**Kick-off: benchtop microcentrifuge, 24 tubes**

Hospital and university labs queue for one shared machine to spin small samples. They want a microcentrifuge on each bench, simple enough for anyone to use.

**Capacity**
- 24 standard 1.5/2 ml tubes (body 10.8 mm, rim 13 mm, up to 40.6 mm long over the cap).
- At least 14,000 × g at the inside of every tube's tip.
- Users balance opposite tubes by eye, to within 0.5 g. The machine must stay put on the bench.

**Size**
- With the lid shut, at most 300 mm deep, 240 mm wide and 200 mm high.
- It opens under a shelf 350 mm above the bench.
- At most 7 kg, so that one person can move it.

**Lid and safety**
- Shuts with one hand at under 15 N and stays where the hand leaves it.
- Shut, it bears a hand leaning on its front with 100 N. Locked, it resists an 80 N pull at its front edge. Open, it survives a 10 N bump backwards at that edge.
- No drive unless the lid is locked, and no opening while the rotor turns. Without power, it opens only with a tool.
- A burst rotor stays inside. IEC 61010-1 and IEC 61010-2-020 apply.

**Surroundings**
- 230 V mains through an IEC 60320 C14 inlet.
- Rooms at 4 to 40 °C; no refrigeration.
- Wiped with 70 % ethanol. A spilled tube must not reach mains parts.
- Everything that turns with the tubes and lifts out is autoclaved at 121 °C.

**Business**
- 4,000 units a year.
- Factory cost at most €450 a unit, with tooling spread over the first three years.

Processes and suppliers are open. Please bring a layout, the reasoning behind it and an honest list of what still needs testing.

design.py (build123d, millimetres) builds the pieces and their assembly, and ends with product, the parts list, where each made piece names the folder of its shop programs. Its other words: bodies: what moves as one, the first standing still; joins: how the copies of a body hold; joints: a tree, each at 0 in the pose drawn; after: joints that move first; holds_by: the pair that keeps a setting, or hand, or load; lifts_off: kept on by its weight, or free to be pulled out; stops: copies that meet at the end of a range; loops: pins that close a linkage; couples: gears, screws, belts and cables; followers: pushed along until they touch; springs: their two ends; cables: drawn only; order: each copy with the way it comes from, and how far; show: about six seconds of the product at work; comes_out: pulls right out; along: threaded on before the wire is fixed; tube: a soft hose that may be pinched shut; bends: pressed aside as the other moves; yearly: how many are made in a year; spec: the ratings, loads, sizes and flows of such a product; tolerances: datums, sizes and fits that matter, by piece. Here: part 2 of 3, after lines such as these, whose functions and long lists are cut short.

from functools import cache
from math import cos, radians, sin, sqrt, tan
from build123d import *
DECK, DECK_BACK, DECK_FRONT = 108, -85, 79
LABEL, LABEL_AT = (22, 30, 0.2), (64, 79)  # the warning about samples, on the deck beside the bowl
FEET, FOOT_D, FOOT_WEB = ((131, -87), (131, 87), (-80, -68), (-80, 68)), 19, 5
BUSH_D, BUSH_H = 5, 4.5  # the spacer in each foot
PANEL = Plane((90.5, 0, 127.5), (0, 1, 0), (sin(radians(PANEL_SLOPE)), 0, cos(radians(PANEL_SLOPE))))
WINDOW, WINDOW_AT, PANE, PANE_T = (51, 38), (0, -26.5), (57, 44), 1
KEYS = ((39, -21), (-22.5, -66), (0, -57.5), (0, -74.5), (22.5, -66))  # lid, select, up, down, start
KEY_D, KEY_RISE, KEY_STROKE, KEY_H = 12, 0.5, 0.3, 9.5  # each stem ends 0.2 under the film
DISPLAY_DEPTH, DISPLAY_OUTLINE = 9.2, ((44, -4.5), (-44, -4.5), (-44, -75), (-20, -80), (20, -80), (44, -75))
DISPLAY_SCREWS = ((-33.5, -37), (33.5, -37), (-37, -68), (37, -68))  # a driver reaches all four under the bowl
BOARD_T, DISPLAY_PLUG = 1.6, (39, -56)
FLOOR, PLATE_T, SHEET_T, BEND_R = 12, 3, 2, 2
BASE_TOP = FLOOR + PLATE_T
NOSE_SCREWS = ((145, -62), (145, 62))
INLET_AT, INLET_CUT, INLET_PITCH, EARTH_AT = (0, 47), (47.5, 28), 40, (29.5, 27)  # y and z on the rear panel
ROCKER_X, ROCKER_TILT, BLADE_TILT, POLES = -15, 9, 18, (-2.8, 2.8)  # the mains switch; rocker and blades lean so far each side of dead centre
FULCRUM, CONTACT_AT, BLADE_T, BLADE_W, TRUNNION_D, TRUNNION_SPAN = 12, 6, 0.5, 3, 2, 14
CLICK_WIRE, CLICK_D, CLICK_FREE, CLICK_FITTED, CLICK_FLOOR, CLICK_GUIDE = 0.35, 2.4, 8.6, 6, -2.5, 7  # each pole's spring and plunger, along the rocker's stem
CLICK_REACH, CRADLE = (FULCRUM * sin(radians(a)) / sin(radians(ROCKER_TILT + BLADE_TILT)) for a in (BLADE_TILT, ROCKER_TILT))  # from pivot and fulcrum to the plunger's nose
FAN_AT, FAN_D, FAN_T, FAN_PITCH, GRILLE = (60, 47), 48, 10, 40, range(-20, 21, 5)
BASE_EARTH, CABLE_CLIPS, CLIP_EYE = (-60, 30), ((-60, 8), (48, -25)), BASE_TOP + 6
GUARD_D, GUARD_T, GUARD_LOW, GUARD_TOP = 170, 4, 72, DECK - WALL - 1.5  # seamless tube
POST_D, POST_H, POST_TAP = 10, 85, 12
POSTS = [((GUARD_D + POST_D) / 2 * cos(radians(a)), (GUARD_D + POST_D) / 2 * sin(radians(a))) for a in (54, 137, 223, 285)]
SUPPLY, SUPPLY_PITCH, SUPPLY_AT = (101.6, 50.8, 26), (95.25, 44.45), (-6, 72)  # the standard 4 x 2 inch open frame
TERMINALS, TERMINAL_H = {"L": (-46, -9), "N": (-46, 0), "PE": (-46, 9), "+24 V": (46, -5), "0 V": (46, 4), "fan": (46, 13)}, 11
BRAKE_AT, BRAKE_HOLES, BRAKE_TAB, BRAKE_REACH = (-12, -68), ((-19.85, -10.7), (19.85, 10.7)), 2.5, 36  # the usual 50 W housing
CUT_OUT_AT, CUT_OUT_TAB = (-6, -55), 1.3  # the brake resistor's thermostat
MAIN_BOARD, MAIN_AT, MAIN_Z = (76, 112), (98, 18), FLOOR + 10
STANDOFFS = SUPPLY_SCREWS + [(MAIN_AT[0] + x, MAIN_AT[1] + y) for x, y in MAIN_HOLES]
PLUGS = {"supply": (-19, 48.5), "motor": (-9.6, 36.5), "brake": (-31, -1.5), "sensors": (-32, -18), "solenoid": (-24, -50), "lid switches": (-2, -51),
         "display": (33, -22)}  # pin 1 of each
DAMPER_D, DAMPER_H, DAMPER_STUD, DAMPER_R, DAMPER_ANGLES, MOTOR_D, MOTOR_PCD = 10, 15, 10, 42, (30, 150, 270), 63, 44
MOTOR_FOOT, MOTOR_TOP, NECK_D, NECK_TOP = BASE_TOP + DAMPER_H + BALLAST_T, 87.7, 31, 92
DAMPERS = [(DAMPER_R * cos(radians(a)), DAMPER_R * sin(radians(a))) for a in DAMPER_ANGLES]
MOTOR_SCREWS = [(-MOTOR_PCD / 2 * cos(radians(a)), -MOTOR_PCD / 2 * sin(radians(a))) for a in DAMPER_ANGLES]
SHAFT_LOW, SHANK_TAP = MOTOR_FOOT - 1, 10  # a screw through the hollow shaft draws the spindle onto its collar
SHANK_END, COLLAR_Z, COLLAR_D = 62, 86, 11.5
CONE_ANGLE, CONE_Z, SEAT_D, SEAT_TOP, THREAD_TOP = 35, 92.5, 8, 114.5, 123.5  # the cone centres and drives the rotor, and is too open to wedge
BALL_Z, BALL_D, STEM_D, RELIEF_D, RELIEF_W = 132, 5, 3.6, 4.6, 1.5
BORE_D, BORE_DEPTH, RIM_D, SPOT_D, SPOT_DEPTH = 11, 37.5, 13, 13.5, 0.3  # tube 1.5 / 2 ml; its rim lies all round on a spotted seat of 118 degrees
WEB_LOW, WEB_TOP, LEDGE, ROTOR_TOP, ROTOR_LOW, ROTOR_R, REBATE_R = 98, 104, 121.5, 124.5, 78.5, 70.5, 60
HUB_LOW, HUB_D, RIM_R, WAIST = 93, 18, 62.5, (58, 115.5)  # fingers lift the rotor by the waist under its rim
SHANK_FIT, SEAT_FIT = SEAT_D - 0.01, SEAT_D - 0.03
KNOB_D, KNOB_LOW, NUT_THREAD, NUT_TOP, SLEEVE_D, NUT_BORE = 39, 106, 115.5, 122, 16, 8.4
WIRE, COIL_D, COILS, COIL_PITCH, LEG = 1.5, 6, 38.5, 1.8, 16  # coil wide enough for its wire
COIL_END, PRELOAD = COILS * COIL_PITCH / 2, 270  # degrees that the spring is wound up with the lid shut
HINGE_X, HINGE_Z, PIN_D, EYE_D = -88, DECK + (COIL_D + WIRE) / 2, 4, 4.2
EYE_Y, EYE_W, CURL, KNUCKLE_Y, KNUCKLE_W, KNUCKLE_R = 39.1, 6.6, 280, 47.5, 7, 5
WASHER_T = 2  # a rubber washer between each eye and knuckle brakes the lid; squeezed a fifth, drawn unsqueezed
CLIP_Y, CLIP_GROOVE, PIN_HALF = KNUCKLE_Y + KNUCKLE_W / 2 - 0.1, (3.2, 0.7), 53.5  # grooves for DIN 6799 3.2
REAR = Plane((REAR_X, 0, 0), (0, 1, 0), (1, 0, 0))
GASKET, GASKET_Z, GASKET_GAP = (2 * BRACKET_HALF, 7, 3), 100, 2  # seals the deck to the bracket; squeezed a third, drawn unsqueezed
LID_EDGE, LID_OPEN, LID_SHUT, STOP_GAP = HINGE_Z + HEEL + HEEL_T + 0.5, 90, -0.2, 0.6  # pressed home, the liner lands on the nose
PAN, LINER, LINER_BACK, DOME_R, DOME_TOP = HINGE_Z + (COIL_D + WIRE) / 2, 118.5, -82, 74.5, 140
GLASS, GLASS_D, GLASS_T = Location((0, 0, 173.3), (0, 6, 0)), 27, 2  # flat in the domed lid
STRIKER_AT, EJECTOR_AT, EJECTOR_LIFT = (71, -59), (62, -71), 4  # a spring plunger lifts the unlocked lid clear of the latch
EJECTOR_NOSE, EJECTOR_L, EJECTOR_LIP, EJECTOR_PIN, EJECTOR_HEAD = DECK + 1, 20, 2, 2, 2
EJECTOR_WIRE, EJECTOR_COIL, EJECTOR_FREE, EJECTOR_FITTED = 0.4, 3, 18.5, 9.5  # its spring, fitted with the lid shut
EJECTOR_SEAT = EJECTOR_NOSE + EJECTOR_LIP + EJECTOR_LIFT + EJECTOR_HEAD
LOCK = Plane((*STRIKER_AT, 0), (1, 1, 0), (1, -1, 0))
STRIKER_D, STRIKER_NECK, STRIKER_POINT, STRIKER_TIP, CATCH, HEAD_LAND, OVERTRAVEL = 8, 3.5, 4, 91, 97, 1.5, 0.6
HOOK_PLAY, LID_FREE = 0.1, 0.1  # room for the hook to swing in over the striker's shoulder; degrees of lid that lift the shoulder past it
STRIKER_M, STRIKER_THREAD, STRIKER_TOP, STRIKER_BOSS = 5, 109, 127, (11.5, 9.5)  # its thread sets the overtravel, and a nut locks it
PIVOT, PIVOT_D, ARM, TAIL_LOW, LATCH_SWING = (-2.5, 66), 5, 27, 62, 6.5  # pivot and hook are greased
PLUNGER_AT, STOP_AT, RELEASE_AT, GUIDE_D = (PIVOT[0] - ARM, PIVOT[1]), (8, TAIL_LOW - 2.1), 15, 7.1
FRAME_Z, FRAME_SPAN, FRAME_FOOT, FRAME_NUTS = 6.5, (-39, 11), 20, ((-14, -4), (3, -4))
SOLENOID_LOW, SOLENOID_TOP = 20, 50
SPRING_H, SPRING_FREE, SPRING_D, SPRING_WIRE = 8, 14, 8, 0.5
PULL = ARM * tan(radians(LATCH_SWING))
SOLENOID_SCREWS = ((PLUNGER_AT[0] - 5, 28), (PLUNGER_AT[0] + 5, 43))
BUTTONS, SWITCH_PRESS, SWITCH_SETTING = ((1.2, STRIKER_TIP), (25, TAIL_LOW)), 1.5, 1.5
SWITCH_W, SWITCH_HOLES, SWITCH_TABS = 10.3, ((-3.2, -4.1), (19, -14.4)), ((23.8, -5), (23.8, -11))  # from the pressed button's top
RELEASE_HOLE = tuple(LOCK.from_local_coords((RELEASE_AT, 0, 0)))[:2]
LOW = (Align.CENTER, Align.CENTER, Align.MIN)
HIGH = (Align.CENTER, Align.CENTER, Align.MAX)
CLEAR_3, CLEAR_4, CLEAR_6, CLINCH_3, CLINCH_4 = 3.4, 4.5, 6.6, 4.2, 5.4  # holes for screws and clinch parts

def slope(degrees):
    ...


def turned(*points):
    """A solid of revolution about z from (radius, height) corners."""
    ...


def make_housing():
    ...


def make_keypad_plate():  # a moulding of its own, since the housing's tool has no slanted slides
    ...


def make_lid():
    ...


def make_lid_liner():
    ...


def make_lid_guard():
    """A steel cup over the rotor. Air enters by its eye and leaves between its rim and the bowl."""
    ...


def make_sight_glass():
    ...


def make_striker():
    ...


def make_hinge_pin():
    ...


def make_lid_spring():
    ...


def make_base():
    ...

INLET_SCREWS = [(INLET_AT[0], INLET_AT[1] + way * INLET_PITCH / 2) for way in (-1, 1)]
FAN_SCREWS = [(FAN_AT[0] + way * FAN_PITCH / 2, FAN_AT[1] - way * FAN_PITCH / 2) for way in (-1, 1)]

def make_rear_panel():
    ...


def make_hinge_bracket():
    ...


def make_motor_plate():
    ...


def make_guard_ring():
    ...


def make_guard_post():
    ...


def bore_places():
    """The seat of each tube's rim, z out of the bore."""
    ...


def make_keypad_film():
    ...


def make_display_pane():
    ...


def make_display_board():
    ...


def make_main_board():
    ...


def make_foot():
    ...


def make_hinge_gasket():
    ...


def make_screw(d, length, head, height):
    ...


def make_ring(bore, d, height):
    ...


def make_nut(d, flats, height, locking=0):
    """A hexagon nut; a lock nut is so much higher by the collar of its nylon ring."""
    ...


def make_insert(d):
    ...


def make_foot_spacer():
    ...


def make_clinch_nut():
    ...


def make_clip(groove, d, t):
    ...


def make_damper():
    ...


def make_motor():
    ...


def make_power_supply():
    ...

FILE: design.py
def make_brake_resistor():
    with BuildPart() as part:
        Box(49, 14.2, 14.8, align=LOW)
        with Locations(*BRAKE_HOLES):
            Box(9.3, 7.6, BRAKE_TAB, align=LOW)
            Cylinder(1.6, BRAKE_TAB, align=LOW, mode=Mode.SUBTRACT)
        with Locations((0, 0, 7.5)):
            Cylinder(1, 2 * BRAKE_REACH, rotation=(0, 90, 0))
    return part.part


def make_cut_out():
    """TO-220 case; the origin is in the hole of its tab."""
    with BuildPart() as part:
        with Locations((-6, 0)):
            Box(19, 10, CUT_OUT_TAB, align=LOW)
        with Locations((-10, 0)):
            Box(11, 10, 4.5, align=LOW)
        with Locations((-18, -2.5, 2), (-18, 2.5, 2)):
            Box(6, 1, 0.5)
        Cylinder(1.6, CUT_OUT_TAB, align=LOW, mode=Mode.SUBTRACT)
    return part.part


def make_ejector():
    """The spring plunger's threaded sleeve; its lip keeps the pin in."""
    lip, floor, top = EJECTOR_NOSE + EJECTOR_LIP, EJECTOR_SEAT + EJECTOR_FITTED, EJECTOR_NOSE + EJECTOR_L
    mouth, bore = EJECTOR_PIN / 2 + 0.05, EJECTOR_COIL / 2 + 0.05
    return turned((mouth, EJECTOR_NOSE), (STRIKER_M / 2, EJECTOR_NOSE), (STRIKER_M / 2, top), (0, top), (0, floor), (bore, floor), (bore, lip), (mouth, lip))


def make_ejector_pin():
    with BuildPart() as part:
        add([make_rod(EJECTOR_PIN, DECK, EJECTOR_SEAT), make_rod(EJECTOR_COIL, EJECTOR_SEAT - EJECTOR_HEAD, EJECTOR_SEAT)])
    return part.part


def make_coil(wire, d, length):
    return make_ring(d - 2 * wire, d, length)


def make_fan():
    """Frame, struts and hub; its blades are left out."""
    with BuildPart() as part:
        with BuildSketch():
            RectangleRounded(FAN_D + 2, FAN_D + 2, 4)
            Circle(FAN_D / 2, mode=Mode.SUBTRACT)
            Circle(12)
            with PolarLocations(FAN_D / 4, 4, 45):
                Rectangle(FAN_D / 2 + 1, 2)
            with GridLocations(FAN_PITCH, FAN_PITCH, 2, 2):
                Circle(CLEAR_3 / 2, mode=Mode.SUBTRACT)
        extrude(amount=FAN_T)
    return part.part


def make_cable_clip():
    with BuildPart() as part:
        Box(14, 14, 1.5, align=LOW)
        Box(11, 4, 11.5, align=LOW)
        with Locations((0, 0, CLIP_EYE - BASE_TOP)):
            Box(9, 5, 9, mode=Mode.SUBTRACT)
    return part.part


def make_mains_inlet():
    """IEC 60320 C14 with fuse drawer and switch; the flange lies under z = 0."""
    with BuildPart() as part:
        with BuildSketch():
            Polygon((-29, -16), (0, -25), (29, -16), (29, 16), (0, 25), (-29, 16), align=None)
            with Locations((0, -INLET_PITCH / 2), (0, INLET_PITCH / 2)):
                Circle(1.6, mode=Mode.SUBTRACT)
        extrude(amount=-3)
        with BuildSketch():
            RectangleRounded(INLET_CUT[0] - 0.5, INLET_CUT[1] - 0.5, 1)
        extrude(amount=22)
        with BuildSketch(Plane.XY.offset(-3)):
            Polygon((4.5, -12.2), (16, -12.2), (21, -7), (21, 7), (16, 12.2), (4.5, 12.2), align=None)
            with Locations((10.5, -7), (10.5, 7), (14.5, 0)):
                Rectangle(4, 2, mode=Mode.SUBTRACT)
            with Locations((ROCKER_X, 0)):
                Rectangle(11, 18)
        extrude(amount=16, mode=Mode.SUBTRACT)
        with Locations((ROCKER_X, 0, FULCRUM)):  # a wall between the poles; rest, fulcrum and fixed contact of each
            Box(1, 18, 8)
            with GridLocations(POLES[1] - POLES[0], CONTACT_AT, 2, 3):
                Box(BLADE_W, 1.5, 2, align=LOW)
            with Locations(*[(x, 0) for x in POLES]):
                Cylinder(BLADE_T + 0.02, BLADE_W, rotation=(0, 90, 0), mode=Mode.SUBTRACT)
        with Locations((ROCKER_X, 0)):
            Cylinder(TRUNNION_D / 2 + 0.05, TRUNNION_SPAN + 0.4, rotation=(0, 90, 0), mode=Mode.SUBTRACT)
        with Locations((-2, 0, -3)):
            Box(9, 22, 1, align=HIGH)
        with Locations((ROCKER_X, -7, 22), (ROCKER_X, 7, 22), (14.5, 0, 22)):
            Box(4.8, 0.8, 7, align=LOW)
    return part.part


def make_rocker():
    with BuildPart() as part:
        with BuildSketch(Plane.YZ):
            Polygon((-7.5, -6), (0, -4), (7.5, -3.5), (7, 2), (-7, 2), align=None)
            Rectangle(CLICK_D + 1.6, CLICK_GUIDE, rotation=ROCKER_TILT, align=(Align.CENTER, Align.MIN))
        extrude(amount=5.4, both=True)
        Cylinder(TRUNNION_D / 2, TRUNNION_SPAN, rotation=(0, 90, 0))
        with Locations(*[Rot(ROCKER_TILT, 0, 0) * Pos(x, 0, CLICK_FLOOR) for x in POLES]):
            Cylinder(CLICK_D / 2 + 0.05, FULCRUM, align=LOW, mode=Mode.SUBTRACT)
    return part.part


def make_rocker_plunger():
    with BuildPart() as part:
        add(make_rod(CLICK_D, CLICK_FLOOR + CLICK_FITTED, CLICK_REACH))
        with Locations((0, 0, CLICK_REACH)):
            Sphere(CLICK_D / 2)
    return part.part


def make_contact_blade():
    """A see-saw on a round heel; the plunger's nose sits in its square cradle and throws it over."""
    arm, notch = CONTACT_AT + 0.5, CLICK_D / sqrt(2) - CRADLE
    tip, horn = -arm * slope(BLADE_TILT), notch - CLICK_D / 2
    with BuildPart() as part:
        with BuildSketch(Plane.YZ):
            side = ((arm, tip), (arm, tip - BLADE_T), (BLADE_T, -BLADE_T - 0.2), (BLADE_T, notch + 0.2), (CLICK_D / 2 + 0.7, horn), (CLICK_D / 2, horn))
            Polygon((0, 0), *side, (0, notch), *[(-y, z) for y, z in side[::-1]], align=None)
            Circle(BLADE_T)
        extrude(amount=BLADE_W / 2, both=True)
    return part.part


def make_earth_lug():
    with BuildPart() as part:
        with BuildSketch():
            Circle(4)
            with Locations((0, 7)):
                Rectangle(4, 10)
            Circle(2.15, mode=Mode.SUBTRACT)
        extrude(amount=0.8)
    return part.part


def make_solenoid():
    with BuildPart() as part:
        with Locations((PLUNGER_AT[0], SOLENOID_LOW)):
            Box(16, SOLENOID_TOP - SOLENOID_LOW, 2 * FRAME_Z, align=(Align.CENTER, Align.MIN, Align.CENTER))
        with Locations((PLUNGER_AT[0], SOLENOID_TOP)):
            Cylinder(3.1, 2 * (16 + PULL), rotation=(90, 0, 0), mode=Mode.SUBTRACT)
        with Locations(*[(x, y, FRAME_Z) for x, y in SOLENOID_SCREWS]):
            Cylinder(1.5, 5, align=HIGH, mode=Mode.SUBTRACT)
    return part.part


def make_plunger():
    groove = SOLENOID_TOP + SPRING_H
    with BuildPart() as part:
        add(turned((0, SOLENOID_TOP - 16), (3, SOLENOID_TOP - 16), (3, groove), (2, groove), (2, groove + 0.75), (3, groove + 0.75),
                   (3, PIVOT[1] + 3.5), (0, PIVOT[1] + 3.5)))
        with Locations((0, 0, PIVOT[1])):
            Box(8, SHEET_T + 0.8, 10, mode=Mode.SUBTRACT)
            Cylinder(1, 8, rotation=(90, 0, 0), mode=Mode.SUBTRACT)
    return part.part


def make_pivot_screw():
    return turned((0, -8), (2, -8), (2, 0), (PIVOT_D / 2, 0), (PIVOT_D / 2, 8), (4.5, 8), (4.5, 12), (0, 12))


def make_lid_switch():
    """The origin is over the pressed button, on the face that is screwed to the frame."""
    with BuildPart() as part:
        with BuildSketch():
            with Locations((-6, -1.3)):
                Rectangle(27.8, 15.9, align=(Align.MIN, Align.MAX))
            with Locations(*SWITCH_HOLES):
                Circle(1.55, mode=Mode.SUBTRACT)
        extrude(amount=-SWITCH_W)
        with Locations((0, -1.3, -SWITCH_W / 2)):
            Box(3, 7, 4.4, mode=Mode.SUBTRACT)
        with Locations(*[(x, y, -SWITCH_W / 2) for x, y in SWITCH_TABS]):
            Box(6, 0.5, 4.8)
    return part.part


def make_block(*size):
    with BuildPart() as part:
        Box(*size, align=LOW)
    return part.part


def make_key_switch():
    with BuildPart() as part:
        Box(6, 6, 3.6, align=LOW)
        with Locations((0, 0, 2 - KEY_STROKE)):
            Cylinder(1.8, 3, align=LOW, mode=Mode.SUBTRACT)
    return part.part


def make_rod(d, low, top):
    return turned((0, low), (d / 2, low), (d / 2, top), (0, top))


def make_tube():
    """A capped 1.5 ml tube; z = 0 under its rim."""
    with BuildPart() as part:
        add(turned((0, -38), (1.8, -38), (5.3, -20), (5.4, 0), (RIM_D / 2, 0), (RIM_D / 2, 2.6), (0, 2.6)))
        with Locations((0, 0, 1.4)):
            Box(4.5, 16.5, 1.2, align=LOW)
        add(turned((0, -37), (1.1, -37), (4.4, -20), (4.5, -2), (0, -2)), mode=Mode.SUBTRACT)
    return part.part


# ------------------------------------------------------------------ the product
def copies(name, first, last=None):
    return [f"{name}-{k}" for k in (range(first, last + 1) if last else range(1, first + 1))]


def put(names, way, travel=30, **more):
    return {"put": [names] if isinstance(names, str) else names, "from": tuple(way), "travel": travel, **more}


def lock(x, y, z=0):
    return tuple(LOCK.from_local_coords((x, y, z)))


def panel(x, y, z=0):
    return tuple(PANEL.from_local_coords((x, y, z)))


def rear(x, y, z):
    return tuple(REAR.from_local_coords((x, y, z)))


def on_stem(x, z):
    return tuple((ROCKER_STEM * Pos(x, 0, z)).position)


def terminal(name):
    return SUPPLY_AT[0] + TERMINALS[name][0], SUPPLY_AT[1] + TERMINALS[name][1], MAIN_Z + TERMINAL_H


def socket(name, x=0, y=0):
    return MAIN_AT[0] + PLUGS[name][0] + x, MAIN_AT[1] + PLUGS[name][1] + y, MAIN_Z + BOARD_T


def lead(d, colour, *stations):
    return {"d": d, "finish": f"{colour} plastic", "through": [["frame", at, way] for at, way in stations]}


def act(name, joint, span, grip, at, hold, by, *curve):
    return {"act": name, "joint": joint, "from": span[0], "to": span[1], "grip": grip, "at": at, "hold": hold, "by": by, "curve": curve, "source": "worked"}


UP, DOWN, FRONT, BACK, LEFT, RIGHT = (0, 0, 1), (0, 0, -1), (1, 0, 0), (-1, 0, 0), (0, -1, 0), (0, 1, 0)
OUT, IN, LOCK_OUT, LOCK_IN = tuple(PANEL.z_dir), tuple(-PANEL.z_dir), tuple(LOCK.z_dir), tuple(-LOCK.z_dir)
TUBES = bore_places()
ROCKER = REAR.location * Pos(INLET_AT[0] + ROCKER_X, INLET_AT[1])
ROCKER_STEM, ROCKER_ON = ROCKER * Rot(ROCKER_TILT, 0, 0), -2 * ROCKER_TILT
ROCKER_SPRINGS, ROCKER_PLUNGERS, BLADES = (copies(name, len(POLES)) for name in ("Rocker spring", "Rocker plunger", "Contact blade"))
CLICKS = list(zip(ROCKER_PLUNGERS, BLADES))
KEY_NAMES = ("lid key", "select key", "up key", "down key", "start key")
NUT_TURNS = 8 * 360
UNLOCKED = {"latch": LATCH_SWING}
OPENED = {**UNLOCKED, "lid": LID_OPEN}
UNCOVERED = {**OPENED, "rotor lid": 90}
M4, M3 = "Screw M4, thread lock", "Screw M3, thread lock"
WHITE, ZINC, STEEL = "#e4e2d8 plastic", "zinc steel", "stainless steel"
MADE = {
    "Housing": ("PC-ABS V0", WHITE), "Lid": ("PC-ABS V0", WHITE), "Lid liner": ("PC-ABS V0", WHITE), "Sight glass": ("PC", "clear"),
    "Keypad plate": ("PC-ABS V0", WHITE), "Keypad film": ("PET", "#1f55b8 plastic"), "Display pane": ("PC", "clear"), "Display board": ("FR4", "green plastic"), "Main board": ("FR4", "green plastic"),
    "Base": ("mild steel S235", ZINC), "Rear panel": ("steel DC01", ZINC), "Hinge bracket": ("structural steel S355", ZINC), "Motor plate": ("mild steel S235", ZINC),
    "Lock frame": ("steel DC01", ZINC), "Latch": ("stainless steel 304", STEEL),
    "Guard ring": ("mild steel S235", ZINC), "Guard post": ("mild steel S235", ZINC), "Lid guard": ("steel DC01", "#e4e2d8 paint"),
    "Latch spring": ("stainless steel 304", STEEL), "Lid spring": ("stainless spring steel 301", STEEL), "Hinge pin": ("stainless steel 17-4PH", STEEL),
    "Striker": ("stainless steel 303", STEEL), "Spindle": ("stainless steel 17-4PH", STEEL),
    "Rotor": ("aluminium 7075-T6", "black anodised aluminium"), "Rotor nut": ("brass C360", "nickel"), "Rotor lid": ("PSU", "clear"),
    "Foot": ("rubber NBR", "#3a3a3e rubber"),
    "Motor seal": ("foam", "black rubber"), "Hinge gasket": ("foam", "black rubber"),  # both are closed-cell silicone sponge
}
pieces = {name: {"folder": name.lower().replace(" ", "_"), "material": material, "finish": finish} for name, (material, finish) in MADE.items()}


def thread(d, pitch, start, end, male=False):
    return {"male": male, "d": d, "pitch": pitch, "from": start, "to": end}


pieces["Spindle"]["threads"] = [thread(6, 1, (0, 0, SEAT_TOP + RELIEF_W), (0, 0, THREAD_TOP - 1), male=True), thread(5, 0.8, (0, 0, SHANK_END), (0, 0, SHANK_END + SHANK_TAP))]
pieces["Striker"]["threads"] = [thread(STRIKER_M, 0.8, (0, 0, STRIKER_THREAD), (0, 0, STRIKER_TOP), male=True)]
pieces["Rotor nut"]["threads"] = [thread(6, 1, (0, 0, NUT_THREAD), (0, 0, NUT_TOP))]
pieces["Guard post"]["threads"] = [thread(6, 1, (0, 0, 0), (0, 0, POST_TAP))]
pieces["Keypad film"]["flexible"] = True
pieces["Rotor lid"]["flexible"] = True  # only its two fingers bend
MOTOR = "brushless motor 24 V 120 W 15000 rpm, hollow shaft 12 x 8, Hall sensors and thermistor"
SOLENOID = "open-frame pull solenoid 30 x 16 x 13, 24 V 30 W, 8 N at 3 mm, pulse duty"
SWITCH, KEY = "miniature snap switch, sealed IP67, gold contacts 0.1 A, 1 N", "tactile switch 6 x 6 x 9.5, 1 N"
EJECTOR = f"long-stroke spring plunger M5 x {EJECTOR_L}, stroke 5, 4 to 8 N, spring 0.8 N/mm, free length {EJECTOR_FREE}"
INLET = f"IEC 60320 C14 inlet 250 V 10 A with two-pole switch and two 5 x 20 fuses T2A, rocker 4 N, springs 1.5 N/mm, free length {CLICK_FREE}"
pieces |= {
    M4: {"bought": "ISO7045 M4x8"}, M3: {"bought": "ISO7045 M3x6"}, "Foot screw, thread lock": {"bought": "ISO7045 M3x8"}, "Housing screw": {"bought": "ISO7045 M4x8"},
    "Inlet screw": {"bought": "ISO7045 M3x10"}, "Switch screw": {"bought": "ISO7045 M3x20"}, "Fan screw": {"bought": "ISO7045 M3x20"},
    "Draw screw, thread lock": {"bought": "ISO4762 M5x35"}, "Motor screw, thread lock": {"bought": "ISO7045 M4x14"}, "Post screw, thread lock": {"bought": "ISO7380 M6x12"},
    "Nut": {"bought": "ISO4032 M4"}, "Striker nut": {"bought": "ISO4032 M5"}, "Lock nut M4": {"bought": "ISO10511 M4"}, "Lock nut M3": {"bought": "ISO10511 M3"},
    "Damper nut, thread lock": {"bought": "ISO4032 M4"},  # runs on freely, so that the rubber is not twisted
    "Clinch nut": {"bought": "CLINCH M4"}, "Standoff": {"bought": "STANDOFF M3x10"}, "Latch stop": {"bought": "STANDOFF M3x12"}, "Release guide": {"bought": "STANDOFF M4x25"},
    "Earth stud": {"bought": "STUD M4x12"}, "Insert": {"bought": "INSERT M4x8"}, "Striker insert": {"bought": "INSERT M5x8"},
    "Hinge clip": {"bought": "DIN6799 3.2"}, "Plunger clip": {"bought": "DIN6799 4"},
    **{name: {"bought": f"blunt thread-forming screw for plastics {d} x {length}, pan head", "material": "steel", "finish": ZINC,
              "threads": [thread(d, -pitch, (0, 0, 0), (0, 0, -length), male=True)]} for name, d, pitch, length in (("Tapping screw", 3.5, 1.57, 10), ("Display screw", 3, 1.34, 8))},
    "Plunger pin": {"bought": "spring pin ISO 8752 2 x 6", "material": "spring steel", "finish": "blackened steel"},
    "Draw washer": {"bought": "heavy washer DIN 7349 5.3 x 15 x 2", "material": "steel", "finish": ZINC},
    "Fan": {"bought": "exhaust fan 50 x 50 x 10, 12 V 1.2 W, 20 m3/h", "material": "PBT-GF30", "finish": "black plastic", "grams": 18},
    "Foot spacer": {"bought": "flanged spacer 3.2 x 5 x 4.5, flange 9 x 1", "material": "steel", "finish": ZINC},
    "Cable clip": {"bought": "self-adhesive wire saddle 14 x 14", "material": "PA6", "finish": "white plastic"},
    "Warning label": {"bought": "self-adhesive polyester label 30 x 22, print under clear film: no infectious or toxic samples", "material": "PET", "finish": "#f0c020 plastic"},
    "Ejector": {"bought": EJECTOR, "material": "stainless steel 303", "finish": STEEL, "grams": 2, "threads": [thread(STRIKER_M, 0.8, (0, 0, EJECTOR_NOSE), (0, 0, EJECTOR_NOSE + EJECTOR_L), male=True)]},
    "Ejector pin": {"bought": EJECTOR, "material": "stainless steel 303", "finish": STEEL, "grams": 0.2},
    "Ejector spring": {"bought": EJECTOR, "material": "stainless spring steel 301", "finish": STEEL, "grams": 0.15},
    "Friction washer": {"bought": "polyurethane washer 4.2 x 9 x 2, 70 Shore A", "material": "rubber PU", "finish": "#e4e2d8 rubber"},
    "Toothed washer": {"bought": "toothed lock washer DIN 6798 A4.3", "material": "steel", "finish": ZINC},
    "Latch spacer": {"bought": "nylon spacer 5.2 x 10 x 5.5", "material": "PA6", "finish": "white plastic"},
    "Pivot screw": {"bought": "shoulder screw ISO 7379 5 x 8 M4", "material": "steel", "finish": "blackened steel", "threads": [thread(4, 0.7, (0, 0, 0), (0, 0, -8), male=True)]},
    "Earth lug": {"bought": "ring terminal M4", "material": "copper", "finish": "tin"},
    "Damper": {"bought": "rubber buffer 10 x 15, 40 Shore A, stud M4 x 10 both ends", "material": "rubber NR", "finish": "black rubber", "grams": 5,
               "threads": [thread(4, 0.7, (0, 0, z), (0, 0, z + DAMPER_STUD), male=True) for z in (-DAMPER_STUD, DAMPER_H)]},
    "Motor": {"bought": MOTOR, "material": "steel", "finish": "aluminium", "grams": 950,
              "threads": [thread(4, 0.7, (x, y, MOTOR_FOOT), (x, y, MOTOR_FOOT + 7)) for x, y in MOTOR_SCREWS]},
    "Motor shaft": {"bought": MOTOR, "material": "steel", "finish": "steel", "grams": 25},
    "Power supply": {"bought": "open-frame power supply 4 x 2 inch, 100-240 V to 24 V 150 W, with 12 V fan output", "finish": "green plastic", "grams": 190},
    "Brake resistor": {"bought": "aluminium-housed resistor 10 ohm 50 W", "material": "aluminium", "finish": "gold", "grams": 32},
    "Brake cut-out": {"bought": "bimetal thermostat TO-220, opens at 85 C, 24 V 3 A", "material": "PBT-GF30", "finish": "black plastic", "grams": 2},
    "Mains inlet": {"bought": INLET, "material": "PA6", "finish": "black plastic", "grams": 35}, "Rocker": {"bought": INLET, "material": "PA6", "finish": "black plastic", "grams": 1},
    "Rocker spring": {"bought": INLET, "material": "stainless spring steel 301", "finish": STEEL, "grams": 0.06},
    "Rocker plunger": {"bought": INLET, "material": "PBT-GF30 V0", "finish": "white plastic", "grams": 0.04},
    "Contact blade": {"bought": INLET, "material": "brass C260", "finish": "silver", "grams": 0.25},
    "Solenoid": {"bought": SOLENOID, "material": "steel", "finish": ZINC, "grams": 38,
                 "threads": [thread(3, 0.5, (x, y, FRAME_Z), (x, y, FRAME_Z - 5)) for x, y in SOLENOID_SCREWS]},
    "Plunger": {"bought": SOLENOID, "material": "steel", "finish": "steel", "grams": 7},
    "Lid switch": {"bought": SWITCH, "material": "PBT-GF30", "finish": "black plastic", "grams": 6}, "Switch button": {"bought": SWITCH, "material": "PBT-GF30", "finish": "red plastic", "grams": 0.1},
    "Key switch": {"bought": KEY, "material": "PA6", "finish": "black plastic", "grams": 0.3}, "Key stem": {"bought": KEY, "material": "PA6", "finish": "black plastic", "grams": 0.1},
    "Display": {"bought": "segment LCD module 57 x 44 with I2C driver and backlight, 3.3 V 0.1 W", "material": "glass", "finish": "#8f9892 plastic", "grams": 18},
    "Tube": {"bought": "microtube 1.5 ml with snap cap", "material": "PP", "finish": "clear", "grams": 2.5, "prop": True},
}

EARTH_TAB, BASE_LUG = rear(INLET_AT[0] + 14.5, INLET_AT[1], 29), (BASE_EARTH[0], BASE_EARTH[1] + 11, BASE_TOP + 0.8)
MOTOR_LUG, CUT_OUT_LEADS = (MOTOR_SCREWS[0][0] - 11, MOTOR_SCREWS[0][1], BASE_TOP + DAMPER_H - 0.8), [(CUT_OUT_AT[0] - 21, CUT_OUT_AT[1] + y, BASE_TOP + 2) for y in (-2.5, 2.5)]
BRAKE_ENDS = [(BRAKE_AT[0] + way * BRAKE_REACH, BRAKE_AT[1], BASE_TOP + 7.5) for way in (-1, 1)]
cables = [  # all but the display lead stay on the chassis; that one is long enough to be plugged in before the housing goes on
    *[lead(2.4, colour, (rear(INLET_AT[0] + ROCKER_X, INLET_AT[1] + z, 29), FRONT), ((-56 + x, -16, 34), DOWN), ((CABLE_CLIPS[0][0] + x, CABLE_CLIPS[0][1], CLIP_EYE), RIGHT),
           ((-55 + x, 48, 44), RIGHT), (terminal(name), DOWN)) for name, colour, z, x in (("L", "brown", 7, 1.5), ("N", "blue", -7, -1.5))],
    lead(2.4, "green", (EARTH_TAB, FRONT), ((-60, 28, 54), BACK), (rear(EARTH_AT[0], EARTH_AT[1] + 11, SHEET_T + 0.8), DOWN)),
    lead(2.4, "green", (EARTH_TAB, FRONT), ((-56, 26, 42), RIGHT), ((-64, 46, 30), DOWN), (BASE_LUG, LEFT)),
    lead(2.4, "green", (BASE_LUG, RIGHT), ((-60, 48, 40), UP), ((-54, 70, 52), RIGHT), (terminal("PE"), DOWN)),
    lead(2.4, "green", (MOTOR_LUG, BACK), ((-48, 4, 22), RIGHT), ((-50, 36, 20), RIGHT), (BASE_LUG, BACK)),
    *[lead(1.2, colour, (tuple(Vector(terminal("fan")) + (0, y)), UP), ((0, 88 + y, 54), BACK), (rear(FAN_AT[0] + 20 + y, FAN_AT[1] + 18, SHEET_T + FAN_T), BACK))
      for colour, y in (("red", -1), ("black", 1))],
    lead(2, "white", (BRAKE_ENDS[0], BACK), ((-50, -59, 20), FRONT), (CUT_OUT_LEADS[0], FRONT)),
    *[lead(2, "white", *start, ((CABLE_CLIPS[1][0] + way, CABLE_CLIPS[1][1], CLIP_EYE), RIGHT), ((60 + way, 2, 38), UP), (socket("brake", x), DOWN))
      for way, x, start in ((1, 5, [(BRAKE_ENDS[1], FRONT)]), (-1, 0, [(CUT_OUT_LEADS[1], BACK), ((-28, -53, 24), FRONT), ((18, -51, 23), FRONT)]))],
    *[lead(2.4, colour, (terminal(name), UP), ((60, 60 + x, 44), FRONT), (socket("supply", x), DOWN)) for name, colour, x in (("+24 V", "red", 0), ("0 V", "black", -3.96))],
    *[lead(2, colour, ((MOTOR_D / 2 * cos(radians(a)), MOTOR_D / 2 * sin(radians(a)), 50), FRONT), (socket("motor", 3.96 * k), DOWN))
      for k, (colour, a) in enumerate((("yellow", 40), ("red", 35), ("black", 30)))],
    lead(4, "grey", ((MOTOR_D / 2, 0, 52), FRONT), (socket("sensors", 0, -5), DOWN)),
    *[lead(1.4, colour, (lock(PLUNGER_AT[0] + 8, SOLENOID_LOW + y, -4), tuple(LOCK.x_dir)), (socket("solenoid", x), DOWN)) for colour, y, x in (("red", 14, 0), ("blue", 17, 2.5))],
    *[lead(1.4, "white", (lock(x + u + 3, y + v, FRAME_Z - SWITCH_W / 2), tuple(LOCK.x_dir)), (lock(x + u + 6, y + v - 5, -9), LOCK_IN), ((96 + 2 * k, -24, 42), DOWN), (socket("lid switches", 2 * k), DOWN))
      for k, ((x, y), (u, v)) in enumerate((at, tab) for at in BUTTONS for tab in SWITCH_TABS)],
    lead(3.5, "grey", (panel(DISPLAY_PLUG[0], DISPLAY_PLUG[1] + 3, -DISPLAY_DEPTH - BOARD_T), IN), ((98, 50, 56), DOWN), ((100, 20, 48), LEFT), ((120, -2, 46), FRONT),
         (socket("display", 0, -3), DOWN)),
]
LID_RIM, LID_FRONT, KNOB_GRIP = (98, 0, 136), (80, 0, 149.9), (0, KNOB_D / 2, NUT_THREAD - 4)
LID_DRAG = ["Lid spring-1", *[[name, "Hinge bracket-1"] for name in copies("Friction washer", 2)], "Ejector spring-1", ["Ejector pin-1", "Housing-1"],
            "Latch spring-1", ["Striker-1", "Latch-1"]]
acts = [
    act("switch on", "rocker", (0, ROCKER_ON), "Rocker-1", rear(INLET_AT[0] + ROCKER_X, INLET_AT[1] - 6, -5.6), "Housing-1", [*ROCKER_SPRINGS, *CLICKS],
        (0, 4.2), (-4.5, 2.2), (-ROCKER_TILT, 0.3), (-13.5, -1.6), (-17.5, -3.4), (ROCKER_ON, 4)),
    act("key press", "lid key", (0, KEY_STROKE), "Key stem-1", panel(*KEYS[0], KEY_RISE), "Housing-1", ["the bought switch's dome", "embossed film"], (0, 1.6), (0.15, 4), (0.25, 4.9), (KEY_STROKE, 5.7)),
    # the solenoid's pulse lets the striker's shoulder past the hook, which then falls back on the striker's head
    act("lid open", "lid", (LID_FREE, LID_OPEN), "Lid-1", LID_RIM, "Housing-1", LID_DRAG,
        (LID_FREE, -3.2), (0.5, -2.6), (0.6, -1.6), (1.5, -0.3), (1.6, 3), (2.5, 3.2), (30, 2.5), (60, 1.2), (83, 0), (LID_OPEN, -0.4)) | {"after": UNLOCKED},
    act("rotor lid off", "rotor lid", (0, 20), "Rotor lid-1", (10.4, 0, 131), "Rotor-1", [["Rotor lid-1", "Spindle-1"]], (0, 2.5), (0.5, 4), (1.2, 2), (2, 0.3), (20, 0.3)),
    act("tube from hole", "tube", (0, 39), "Tube-1", tuple((TUBES[0] * Pos(RIM_D / 2, 0, 1.5)).position), "Rotor-1", [["Tube-1", "Rotor-1"]], (0, 0.03), (39, 0.03)),
    act("rotor nut off", "rotor nut", (0, NUT_TURNS), "Rotor nut-1", KNOB_GRIP, "Rotor-1", [["Rotor nut-1", "Rotor-1"]], (0, 1600), (20, 10), (NUT_TURNS, 10)),
    act("lift", "rotor", (0, 50), "Rotor-1", (0, RIM_R, LEDGE - 1), "Housing-1", [["Rotor-1", "Spindle-1"]], (0, 8), (50, 8)),
    act("rotor fix", "rotor nut", (NUT_TURNS, 0), "Rotor nut-1", KNOB_GRIP, "Rotor-1", [["Rotor nut-1", "Rotor-1"]], (NUT_TURNS, 10), (20, 10), (0, 2000)),
    act("rotor lid on", "rotor lid", (20, 0), "Rotor lid-1", (10.4, 0, 131), "Rotor-1", [["Rotor lid-1", "Spindle-1"]], (20, -0.3), (3, -0.3), (2, 4), (1.2, 2), (0, -1)),
    act("lid latch", "lid", (LID_OPEN, LID_SHUT), "Lid-1", LID_FRONT, "Housing-1", [*LID_DRAG, "the bought lid switch"],
        (LID_OPEN, 3.9), (60, 2.2), (30, 0.7), (2.5, 0), (2.3, 0.6), (1.6, 0.7), (1.5, 4.2), (0.6, 5.6), (0.5, 6.7), (0.05, 7.5), (0, 7.2), (-0.15, 7.5), (LID_SHUT, 10)),
]

product = {
    "name": "Benchtop microcentrifuge, 24 x 1.5/2 ml",
    "yearly": 4000,
    "pieces": pieces,
    "bodies": {
        "frame": ["Housing-1"],
        "lid": ["Lid-1", "Lid liner-1", "Lid guard-1", "Sight glass-1", "Striker-1", "Ejector-1", *copies("Striker nut", 2), *copies("Striker insert", 2),
                *copies("Friction washer", 2), *copies("Tapping screw", 3, 9)],
        "spindle": ["Motor shaft-1", "Spindle-1", "Draw screw, thread lock-1", "Draw washer-1"],
        "rotor": ["Rotor-1", *copies("Tube", 2, len(TUBES))],
        "rotor nut": ["Rotor nut-1"], "rotor lid": ["Rotor lid-1"], "tube": ["Tube-1"],
        "latch": ["Latch-1"], "plunger": ["Plunger-1", "Plunger pin-1", "Plunger clip-1"],
        "switch button": ["Switch button-1"], "lock button": ["Switch button-2"], "ejector": ["Ejector pin-1"], "rocker": ["Rocker-1"],
        **{name.lower(): [name] for name in ROCKER_PLUNGERS + BLADES},
        **{name: [stem] for name, stem in zip(KEY_NAMES, copies("Key stem", len(KEYS)))},
    },
    "joins": [
        ["Plunger pin-1", "Plunger-1", "press"], *[[name, "Guard ring-1", "weld"] for name in copies("Guard post", len(POSTS))],
        ["Sight glass-1", "Lid-1", "glue"], ["Keypad plate-1", "Housing-1", "glue"], ["Keypad film-1", "Keypad plate-1", "glue"], ["Display pane-1", "Keypad plate-1", "glue"], ["Warning label-1", "Housing-1", "glue"],
        *[[name, "Base-1", "glue"] for name in copies("Cable clip", 2)], ["Hinge gasket-1", "Hinge bracket-1", "glue"],  # clips, gasket and film are self-adhesive
        # studs, standoffs and nuts are self-clinching: the sheet flows into a groove under the head, which is left out
        *[[name, "Base-1", "press"] for name in (*copies("Standoff", 8), "Earth stud-2", "Release guide-1")],
        *[[name, "Rear panel-1", "press"] for name in (*copies("Clinch nut", 4), "Earth stud-1")],
        *[[name, "Lock frame-1", "press"] for name in (*copies("Clinch nut", 5, 6), "Latch stop-1")],
        *[[name, "Housing-1", "press"] for name in copies("Insert", 2)], *[[name, "Lid liner-1", "press"] for name in copies("Striker insert", 2)],  # knurled and set hot
        *[[name, "Display board-1", "solder"] for name in ("Display-1", *copies("Key switch", len(KEYS)))],
        *[[name, "Rotor-1", "rests"] for name in copies("Tube", 2, len(TUBES))],
    ],

    "joints": [
        {"name": "latch", "type": "hinge", "on": "frame", "moves": "latch", "at": lock(*PIVOT), "axis": LOCK_OUT, "range": [0, LATCH_SWING]},
        {"name": "plunger", "type": "slide", "on": "frame", "moves": "plunger", "at": lock(*PLUNGER_AT), "axis": DOWN, "range": [0, PULL]},
        # only opening needs the lid key and its solenoid; on closing the striker's cone pushes the latch aside
        {"name": "lid", "type": "hinge", "on": "frame", "moves": "lid", "at": (HINGE_X, 0, HINGE_Z), "axis": LEFT, "range": [LID_SHUT, LID_OPEN], "after": {"lid key": KEY_STROKE},
         "holds_by": ["Friction washer-1", "Hinge bracket-1"]},
        {"name": "ejector", "type": "slide", "on": "lid", "moves": "ejector", "at": (*EJECTOR_AT, DECK), "axis": DOWN, "range": [-OVERTRAVEL, EJECTOR_LIFT]},
        *[{"name": name, "type": "slide", "on": "frame", "moves": name, "at": lock(*at), "axis": UP, "range": [-OVERTRAVEL, SWITCH_PRESS]}
          for name, at in zip(("switch button", "lock button"), BUTTONS)],
        # it runs in the motor's own bearings, and is only driven while the lid is locked
        {"name": "spin", "type": "hinge", "on": "frame", "moves": "spindle", "at": (0, 0, COLLAR_Z), "axis": UP},
        {"name": "rotor lid", "type": "slide", "on": "spindle", "moves": "rotor lid", "at": (0, 0, BALL_Z), "axis": UP, "range": [0, 90], "comes_out": True,
         "after": OPENED, "holds_by": "hand"},  # seated, it is held by its fingers under the ball
        {"name": "rotor nut", "type": "screw", "on": "spindle", "moves": "rotor nut", "at": (0, 0, NUT_TOP), "axis": UP, "pitch": 1, "range": [0, NUT_TURNS],
         "comes_out": True, "after": UNCOVERED},
        {"name": "rotor", "type": "slide", "on": "spindle", "moves": "rotor", "at": (0, 0, WEB_TOP), "axis": UP, "range": [0, 50], "comes_out": True,
         "after": {**UNCOVERED, "rotor nut": NUT_TURNS}, "lifts_off": True},
        {"name": "tube", "type": "slide", "on": "rotor", "moves": "tube", "at": tuple(TUBES[0].position), "axis": tuple(TUBES[0].z_axis.direction), "range": [0, 39],
         "comes_out": True, "after": UNCOVERED},
        {"name": "rocker", "type": "hinge", "on": "frame", "moves": "rocker", "at": on_stem(0, 0), "axis": RIGHT, "range": [ROCKER_ON, 0],
         "holds_by": CLICKS[0]},
        *[{"name": name.lower(), "type": "slide", "on": "rocker", "moves": name.lower(), "at": on_stem(x, CLICK_GUIDE), "axis": tuple(ROCKER_STEM.z_axis.direction), "range": [-0.6, 0.2]}
          for name, x in zip(ROCKER_PLUNGERS, POLES)],
        *[{"name": name.lower(), "type": "hinge", "on": "frame", "moves": name.lower(), "at": tuple((ROCKER * Pos(x, 0, FULCRUM)).position), "axis": RIGHT, "range": [0, 2 * BLADE_TILT]}
          for name, x in zip(BLADES, POLES)],
        *[{"name": name, "type": "slide", "on": "frame", "moves": name, "at": panel(*at), "axis": IN, "range": [0, KEY_STROKE]} for name, at in zip(KEY_NAMES, KEYS)],
    ],
    "stops": [
        {"joint": "lid", "at": LID_OPEN, "between": ["Lid liner-1", "Hinge bracket-1"]}, {"joint": "lid", "at": LID_SHUT, "between": ["Lid liner-1", "Housing-1"]},
        {"joint": "rotor", "at": 0, "between": ["Rotor-1", "Spindle-1"]}, {"joint": "ejector", "at": EJECTOR_LIFT, "between": ["Ejector pin-1", "Ejector-1"]},
        *[{"joint": "rocker", "at": at, "between": ["Contact blade-1", "Mains inlet-1"]} for at in (0, ROCKER_ON)],
        {"joint": "latch", "at": 0, "between": ["Latch-1", "Latch stop-1"]}, {"joint": "plunger", "at": PULL, "between": ["Plunger-1", "Solenoid-1"]},
    ],
    "loops": [{"between": ["latch", "plunger"], "type": "slot", "at": lock(*PLUNGER_AT), "axis": LOCK_OUT, "along": tuple(LOCK.x_dir)}],
    "couples": [{"follows": "plunger", "drive": "latch", "ratio": PULL / LATCH_SWING, "between": ["Plunger pin-1", "Latch-1"]},  # pushed aside, the latch takes the plunger down against its spring
                *[{"follows": blade.lower(), "drive": "rocker", "ratio": -BLADE_TILT / ROCKER_TILT, "between": [blade, pin]} for pin, blade in CLICKS]],
    "followers": [{"joint": joint, "between": pair, "toward": way} for joint, pair, way in (
        ("latch", ["Latch-1", "Striker-1"], -1), ("switch button", ["Switch button-1", "Striker-1"], 1), ("lock button", ["Switch button-2", "Latch-1"], 1),
        ("ejector", ["Ejector pin-1", "Housing-1"], 1), *[(pin.lower(), [pin, blade], 1) for pin, blade in CLICKS])],
    "bends": [["Rotor lid-1", "Spindle-1"]],
    "springs": [
        {"copy": "Latch spring-1", "from": ["frame", lock(PLUNGER_AT[0], SOLENOID_TOP)], "to": ["plunger", lock(PLUNGER_AT[0], SOLENOID_TOP + SPRING_H)]},
        {"copy": "Ejector spring-1", "from": ["ejector", (*EJECTOR_AT, EJECTOR_SEAT)], "to": ["lid", (*EJECTOR_AT, EJECTOR_SEAT + EJECTOR_FITTED)]},
        *[{"copy": name, "from": ["rocker", on_stem(x, CLICK_FLOOR)], "to": [pin.lower(), on_stem(x, CLICK_FLOOR + CLICK_FITTED)]}
          for name, pin, x in zip(ROCKER_SPRINGS, ROCKER_PLUNGERS, POLES)],
        {"copy": "Lid spring-1", "from": ["frame", (HINGE_X + LEG, COIL_END, DECK + WIRE / 2)], "to": ["lid", (HINGE_X + LEG, -COIL_END, PAN - WIRE / 2)]},
    ],
    "cables": cables,
    # 170 W is the peak at run-up and about 95 W keeps it running
    "spec": {"size": [268, 212, 176], "grams": 6200, "volts": 230, "watts": 170, "rpm": 14800, "rcf": 16163, "range_c": [4, 40],
             "mates": [["Rotor-1", "tube 1.5 hole"]], "wetted": ["Tube-1"], "meets": ["water", "ethanol"], "acts": acts,
             # a hand that leans on the shut lid, and the latch's hold when the locked lid is pulled
             "loads": [{"on": "Lid-1", "newtons": 100, "way": DOWN, "at": LID_FRONT}, {"on": "Striker-1", "newtons": 120, "way": DOWN, "at": (*STRIKER_AT, CATCH)}],
             "work": [{"drive": "plunger", "by": "motor", "out": "latch", "travel": LATCH_SWING, "newtons": 80, "rated": 8}]},
    "tolerances": {
        "Spindle": {"general": "ISO 2768-mK", "datums": [(COLLAR_D / 2 - 0.5, 0, COLLAR_Z), (SHANK_FIT / 2, 0, COLLAR_Z - 5)],
                    "features": [{"at": (SHANK_FIT / 2, 0, COLLAR_Z - 5), "size": "h6"}, {"at": (SEAT_FIT / 2, 0, WEB_LOW), "size": "js6", "position": 0.02}]},
        "Rotor": {"general": "ISO 2768-mK", "datums": [(HUB_D / 2 - 1, 0, HUB_LOW), (0, 0, WEB_LOW)], "features": [{"at": (SEAT_D / 2, 0, WEB_LOW), "size": "H7"}]}},
    "order": [
        {"put": ["Housing-1"]}, put(copies("Insert", 2), DOWN), put("Keypad plate-1", OUT), put("Display pane-1", OUT), put("Keypad film-1", OUT), put("Warning label-1", UP),
        {"group": "display", "steps": [{"put": ["Display board-1"]}, put("Display-1", OUT), *[put([f"Key switch-{k}", f"Key stem-{k}"], OUT) for k in range(1, len(KEYS) + 1)]]},
        {"put": ["@display"], "path": [tuple(PANEL.z_dir * -2.5), (0, 0, -120)]}, put(copies("Display screw", 4), IN, 140),
        {"group": "chassis", "steps": [
            {"put": ["Base-1"]}, put([*copies("Standoff", 8), "Earth stud-2", "Release guide-1"], DOWN), put(copies("Cable clip", 2), UP),
            put("Earth lug-2", UP), put("Toothed washer-2", UP), put("Nut-2", UP),
            put(copies("Foot", 4), DOWN), put(copies("Foot spacer", 4), DOWN), put(copies("Foot screw, thread lock", 4), DOWN),
            {"group": "drive", "steps": [{"put": ["Motor-1", "Motor shaft-1"]}, put("Spindle-1", UP), put("Draw washer-1", DOWN), put("Draw screw, thread lock-1", DOWN, 45),
                                         put("Motor seal-1", UP, 60), put("Motor plate-1", DOWN), put("Earth lug-3", DOWN), put("Toothed washer-3", DOWN),
                                         put(copies("Motor screw, thread lock", 3), DOWN), put(copies("Damper", 3), DOWN)]},
            put(["Power supply-1", "Main board-1", "Brake resistor-1", "Brake cut-out-1"], UP), put(copies(M3, 11), UP),
            put("@drive", UP, 40), put(copies("Damper nut, thread lock", 3), DOWN),
            {"group": "lock", "steps": [
                {"put": ["Lock frame-1"]}, put(copies("Clinch nut", 5, 6), UP, 10), put("Latch stop-1", LOCK_OUT),
                {"group": "actuator", "steps": [{"put": ["Solenoid-1", "Plunger-1"]}, put("Latch spring-1", UP), put("Plunger clip-1", -LOCK.x_dir),
                                                put("Latch-1", UP), put("Plunger pin-1", LOCK_IN)]},
                put("Latch spacer-1", LOCK_IN), put("@actuator", LOCK_IN), put(copies(M3, 12, 13), LOCK_OUT), put("Pivot screw-1", LOCK_IN), put("Lock nut M4-1", LOCK_OUT),
                *[put([f"Lid switch-{k}", f"Switch button-{k}"], LOCK_IN) for k in (1, 2)], put(copies("Switch screw", 4), LOCK_IN), put(copies("Lock nut M3", 3, 6), LOCK_OUT)]},
            put("@lock", UP, 100), put(copies(M4, 2), DOWN),
            {"group": "rear", "steps": [{"put": ["Rear panel-1"]}, put(copies("Clinch nut", 2), UP, 10), put(copies("Clinch nut", 3, 4), FRONT), put("Earth stud-1", BACK),
                                        put("Earth lug-1", FRONT), put("Toothed washer-1", FRONT), put("Nut-1", FRONT),
                                        put(["Mains inlet-1", "Rocker-1", *ROCKER_SPRINGS, *ROCKER_PLUNGERS, *BLADES], BACK, 45),
                                        put(copies("Inlet screw", 2), BACK), put("Fan-1", FRONT), put(copies("Fan screw", 2), BACK),
                                        put([*copies("Lock nut M3", 2), *copies("Lock nut M3", 7, 8)], FRONT)]},
            {"group": "guard", "steps": [{"put": ["Guard ring-1"]}, put(copies("Guard post", len(POSTS)), DOWN, 40)]},
            put("@guard", UP, 130), put(copies("Post screw, thread lock", len(POSTS)), DOWN), put("@rear", BACK, 50), put(copies(M4, 3, 4), DOWN)]},
        put("@chassis", DOWN, 130), put(copies("Toothed washer", 4, 5), DOWN), put(copies("Housing screw", 2), DOWN), put(copies("Tapping screw", 2), DOWN, 110),
        put("Rotor-1", UP, 60), put("Rotor nut-1", UP, 35),
        *[{"put": [name], "path": [tuple(place.z_axis.direction * 38.5), (0, 0, 40)]} for name, place in zip(copies("Tube", len(TUBES)), TUBES)],
        put("Rotor lid-1", UP),
        {"group": "lid", "steps": [
            {"put": ["Lid liner-1"]}, put(copies("Striker insert", 2), DOWN), put(copies("Striker nut", 2), DOWN), put("Striker-1", DOWN), put(["Ejector-1", "Ejector pin-1", "Ejector spring-1"], DOWN),
            put("Lid guard-1", DOWN, 45), put(copies("Tapping screw", 7, 9), DOWN, 55),
            put("Lid spring-1", DOWN), put("Hinge bracket-1", DOWN), put("Hinge gasket-1", FRONT, 5), put(copies("Friction washer", 2), BACK),
            put("Hinge pin-1", RIGHT, 120), put(copies("Hinge clip", 2), BACK),
            put("Lid-1", UP, 100), put(copies("Tapping screw", 3, 6), DOWN, 70), put("Sight glass-1", GLASS.z_axis.direction)]},
        put("@lid", UP, 80), put(copies(M4, 5, 6), BACK),  # the lid goes on open, and the striker's cone turns the latch aside as it is shut
    ],
    "show": [
        {"move": {"lid key": KEY_STROKE, **UNLOCKED}, "seconds": 0.3}, {"move": {"lid key": 0, "latch": 0, "lid": LID_OPEN}, "seconds": 1},
        {"move": {"rotor lid": 90}, "seconds": 0.5}, {"move": {"tube": 39}, "seconds": 0.5}, {"move": {"tube": 0}, "seconds": 0.5},
        {"move": {"spin": 180}, "seconds": 0.6}, {"move": {"rotor lid": 0}, "seconds": 0.5}, {"move": {"lid": 3}, "seconds": 0.7}, {"move": {"lid": 0}, "seconds": 0.3},
        {"move": {"start key": KEY_STROKE}, "seconds": 0.3}, {"move": {"start key": 0, "spin": 1440}, "seconds": 1.5, "steady": True},
    ],
}

if __name__ == "__main__":
    flip, upright = Rot(180, 0, 0), Rot(-90, 0, 0)
    back, keypad, frame, hinge = REAR.location, PANEL.location, LOCK.location, Pos(HINGE_X, 0, HINGE_Z) * Rot(90, 0, 0)
    m4, m3, long_m3, tapping = make_screw(4, 8, 8, 3.1), make_screw(3, 6, 5.6, 2.4), make_screw(3, 20, 5.6, 2.4), make_screw(3.5, 10, 6.2, 2.4)
    clinch_nut, standoff, lock_nut_4, lock_nut_3, tube = make_clinch_nut(), make_ring(3, CLINCH_3, 10), make_nut(4, 7, 3.2, 1.8), make_nut(3, 5.5, 2.4, 1.6), make_tube()
    earths = (back * Pos(*EARTH_AT, SHEET_T), Pos(*BASE_EARTH, BASE_TOP), Pos(*MOTOR_SCREWS[0], BASE_TOP + DAMPER_H) * flip * Rot(0, 0, 90))
    sides, washer_y = (hinge, hinge * flip), (EYE_Y + EYE_W / 2 + KNUCKLE_Y - KNUCKLE_W / 2 - WASHER_T) / 2
    assembly = Compound(children=[
        Location() * make_housing(),  # Housing-1
        Pos(*LABEL_AT, DECK) * make_block(*LABEL),  # Warning label-1
        Location() * make_lid(),  # Lid-1
        Location() * make_lid_liner(),  # Lid liner-1
        Location() * make_lid_guard(),  # Lid guard-1
        GLASS * make_sight_glass(),  # Sight glass-1
        Pos(*STRIKER_AT) * make_striker(),  # Striker-1
        Pos(*EJECTOR_AT) * make_ejector(),  # Ejector-1
        Pos(*EJECTOR_AT) * make_ejector_pin(),  # Ejector pin-1
        Pos(*EJECTOR_AT, EJECTOR_SEAT) * make_coil(EJECTOR_WIRE, EJECTOR_COIL, EJECTOR_FITTED),  # Ejector spring-1
        *[Pos(*at, LINER) * flip * make_insert(STRIKER_M) for at in (STRIKER_AT, EJECTOR_AT)],  # Striker insert
        *[Pos(*at, LINER) * flip * make_nut(STRIKER_M, 8, 4.7) for at in (STRIKER_AT, EJECTOR_AT)],  # Striker nut
        back * Pos(0, GASKET_Z) * make_hinge_gasket(),  # Hinge gasket-1
        back * Pos(0, 0, -SHEET_T) * make_hinge_bracket(),  # Hinge bracket-1
        hinge * make_hinge_pin(),  # Hinge pin-1
        hinge * Rot(0, 0, -90) * make_lid_spring(),  # Lid spring-1
        *[side * Pos(0, 0, CLIP_Y + 0.1) * make_clip(3.2, 7, 0.6) for side in sides],  # Hinge clip
        *[side * Pos(0, 0, washer_y) * make_ring(EYE_D, 9, WASHER_T) for side in sides],  # Friction washer
        keypad * make_keypad_plate(),  # Keypad plate-1
        keypad * make_keypad_film(),  # Keypad film-1
        keypad * Pos(*WINDOW_AT, -PANE_T) * make_display_pane(),  # Display pane-1
        keypad * Pos(0, 0, -DISPLAY_DEPTH - BOARD_T) * make_display_board(),  # Display board-1
        keypad * Pos(*WINDOW_AT, -DISPLAY_DEPTH) * make_block(*PANE, 6),  # Display-1
        *[keypad * Pos(*at, -DISPLAY_DEPTH) * make_key_switch() for at in KEYS],  # Key switch
        *[keypad * Pos(*at, -DISPLAY_DEPTH) * make_rod(3.5, 2, KEY_H) for at in KEYS],  # Key stem
        *[keypad * Pos(*at, -DISPLAY_DEPTH - BOARD_T) * flip * make_screw(3, 8, 5.3, 2) for at in DISPLAY_SCREWS],  # Display screw
        Pos(0, 0, GUARD_LOW) * make_guard_ring(),  # Guard ring-1
        *[Pos(*at, BASE_TOP) * make_guard_post() for at in POSTS],  # Guard post
        *[Pos(*at, FLOOR) * flip * make_screw(6, 12, 10.5, 3.3) for at in POSTS],  # Post screw, thread lock
        *[Pos(*at, BASE_TOP) * flip * make_insert(4) for at in NOSE_SCREWS],  # Insert
        Pos(0, 0, FLOOR) * make_base(),  # Base-1
        *[Pos(*at) * make_foot() for at in FEET],  # Foot
        *[Pos(*at, FLOOR) * make_foot_spacer() for at in FEET],  # Foot spacer
        *[Pos(*at, FLOOR - BUSH_H - 1) * flip * make_screw(3, 8, 5.6, 2.4) for at in FEET],  # Foot screw, thread lock
        back * make_rear_panel(),  # Rear panel-1
        back * Pos(*INLET_AT) * make_mains_inlet(),  # Mains inlet-1
        ROCKER * make_rocker(),  # Rocker-1
        *[ROCKER_STEM * Pos(x, 0, CLICK_FLOOR) * make_coil(CLICK_WIRE, CLICK_D, CLICK_FITTED) for x in POLES],  # Rocker spring
        *[ROCKER_STEM * Pos(x, 0) * make_rocker_plunger() for x in POLES],  # Rocker plunger
        *[ROCKER * Pos(x, 0, FULCRUM) * Rot(-BLADE_TILT, 0, 0) * make_contact_blade() for x in POLES],  # Contact blade
        *[back * Pos(*at, -3) * flip * make_screw(3, 10, 5.6, 2.4) for at in INLET_SCREWS],  # Inlet screw
        back * Pos(*FAN_AT, SHEET_T) * make_fan(),  # Fan-1
        *[back * Pos(*at) * flip * long_m3 for at in FAN_SCREWS],  # Fan screw
        *[place * Pos(0, 0, -sheet) * make_rod(4, 0, 12) for place, sheet in zip(earths, (SHEET_T, PLATE_T))],  # Earth stud
        *[place * make_earth_lug() for place in earths],  # Earth lug
        *[place * Pos(0, 0, 0.8) * make_ring(4.3, 8, 0.5) for place in earths],  # Toothed washer
        *[place * Pos(0, 0, 1.3) * make_nut(4, 7, 3.2) for place in earths[:2]],  # Nut
        Pos(*SUPPLY_AT, MAIN_Z) * make_power_supply(),  # Power supply-1
        Pos(*MAIN_AT, MAIN_Z) * make_main_board(),  # Main board-1
        Pos(*BRAKE_AT, BASE_TOP) * make_brake_resistor(),  # Brake resistor-1
        Pos(*CUT_OUT_AT, BASE_TOP) * make_cut_out(),  # Brake cut-out-1
        *[Pos(*at, FLOOR) * standoff for at in STANDOFFS],  # Standoff
        *[Pos(*at, BASE_TOP) * make_cable_clip() for at in CABLE_CLIPS],  # Cable clip
        Pos(*RELEASE_HOLE, FLOOR) * make_ring(4, GUIDE_D, 25),  # Release guide-1
        *[Pos(*at, BASE_TOP) * make_damper() for at in DAMPERS],  # Damper
        Pos(0, 0, BASE_TOP + DAMPER_H) * make_motor_plate(),  # Motor plate-1
        Location() * make_motor(),  # Motor-1
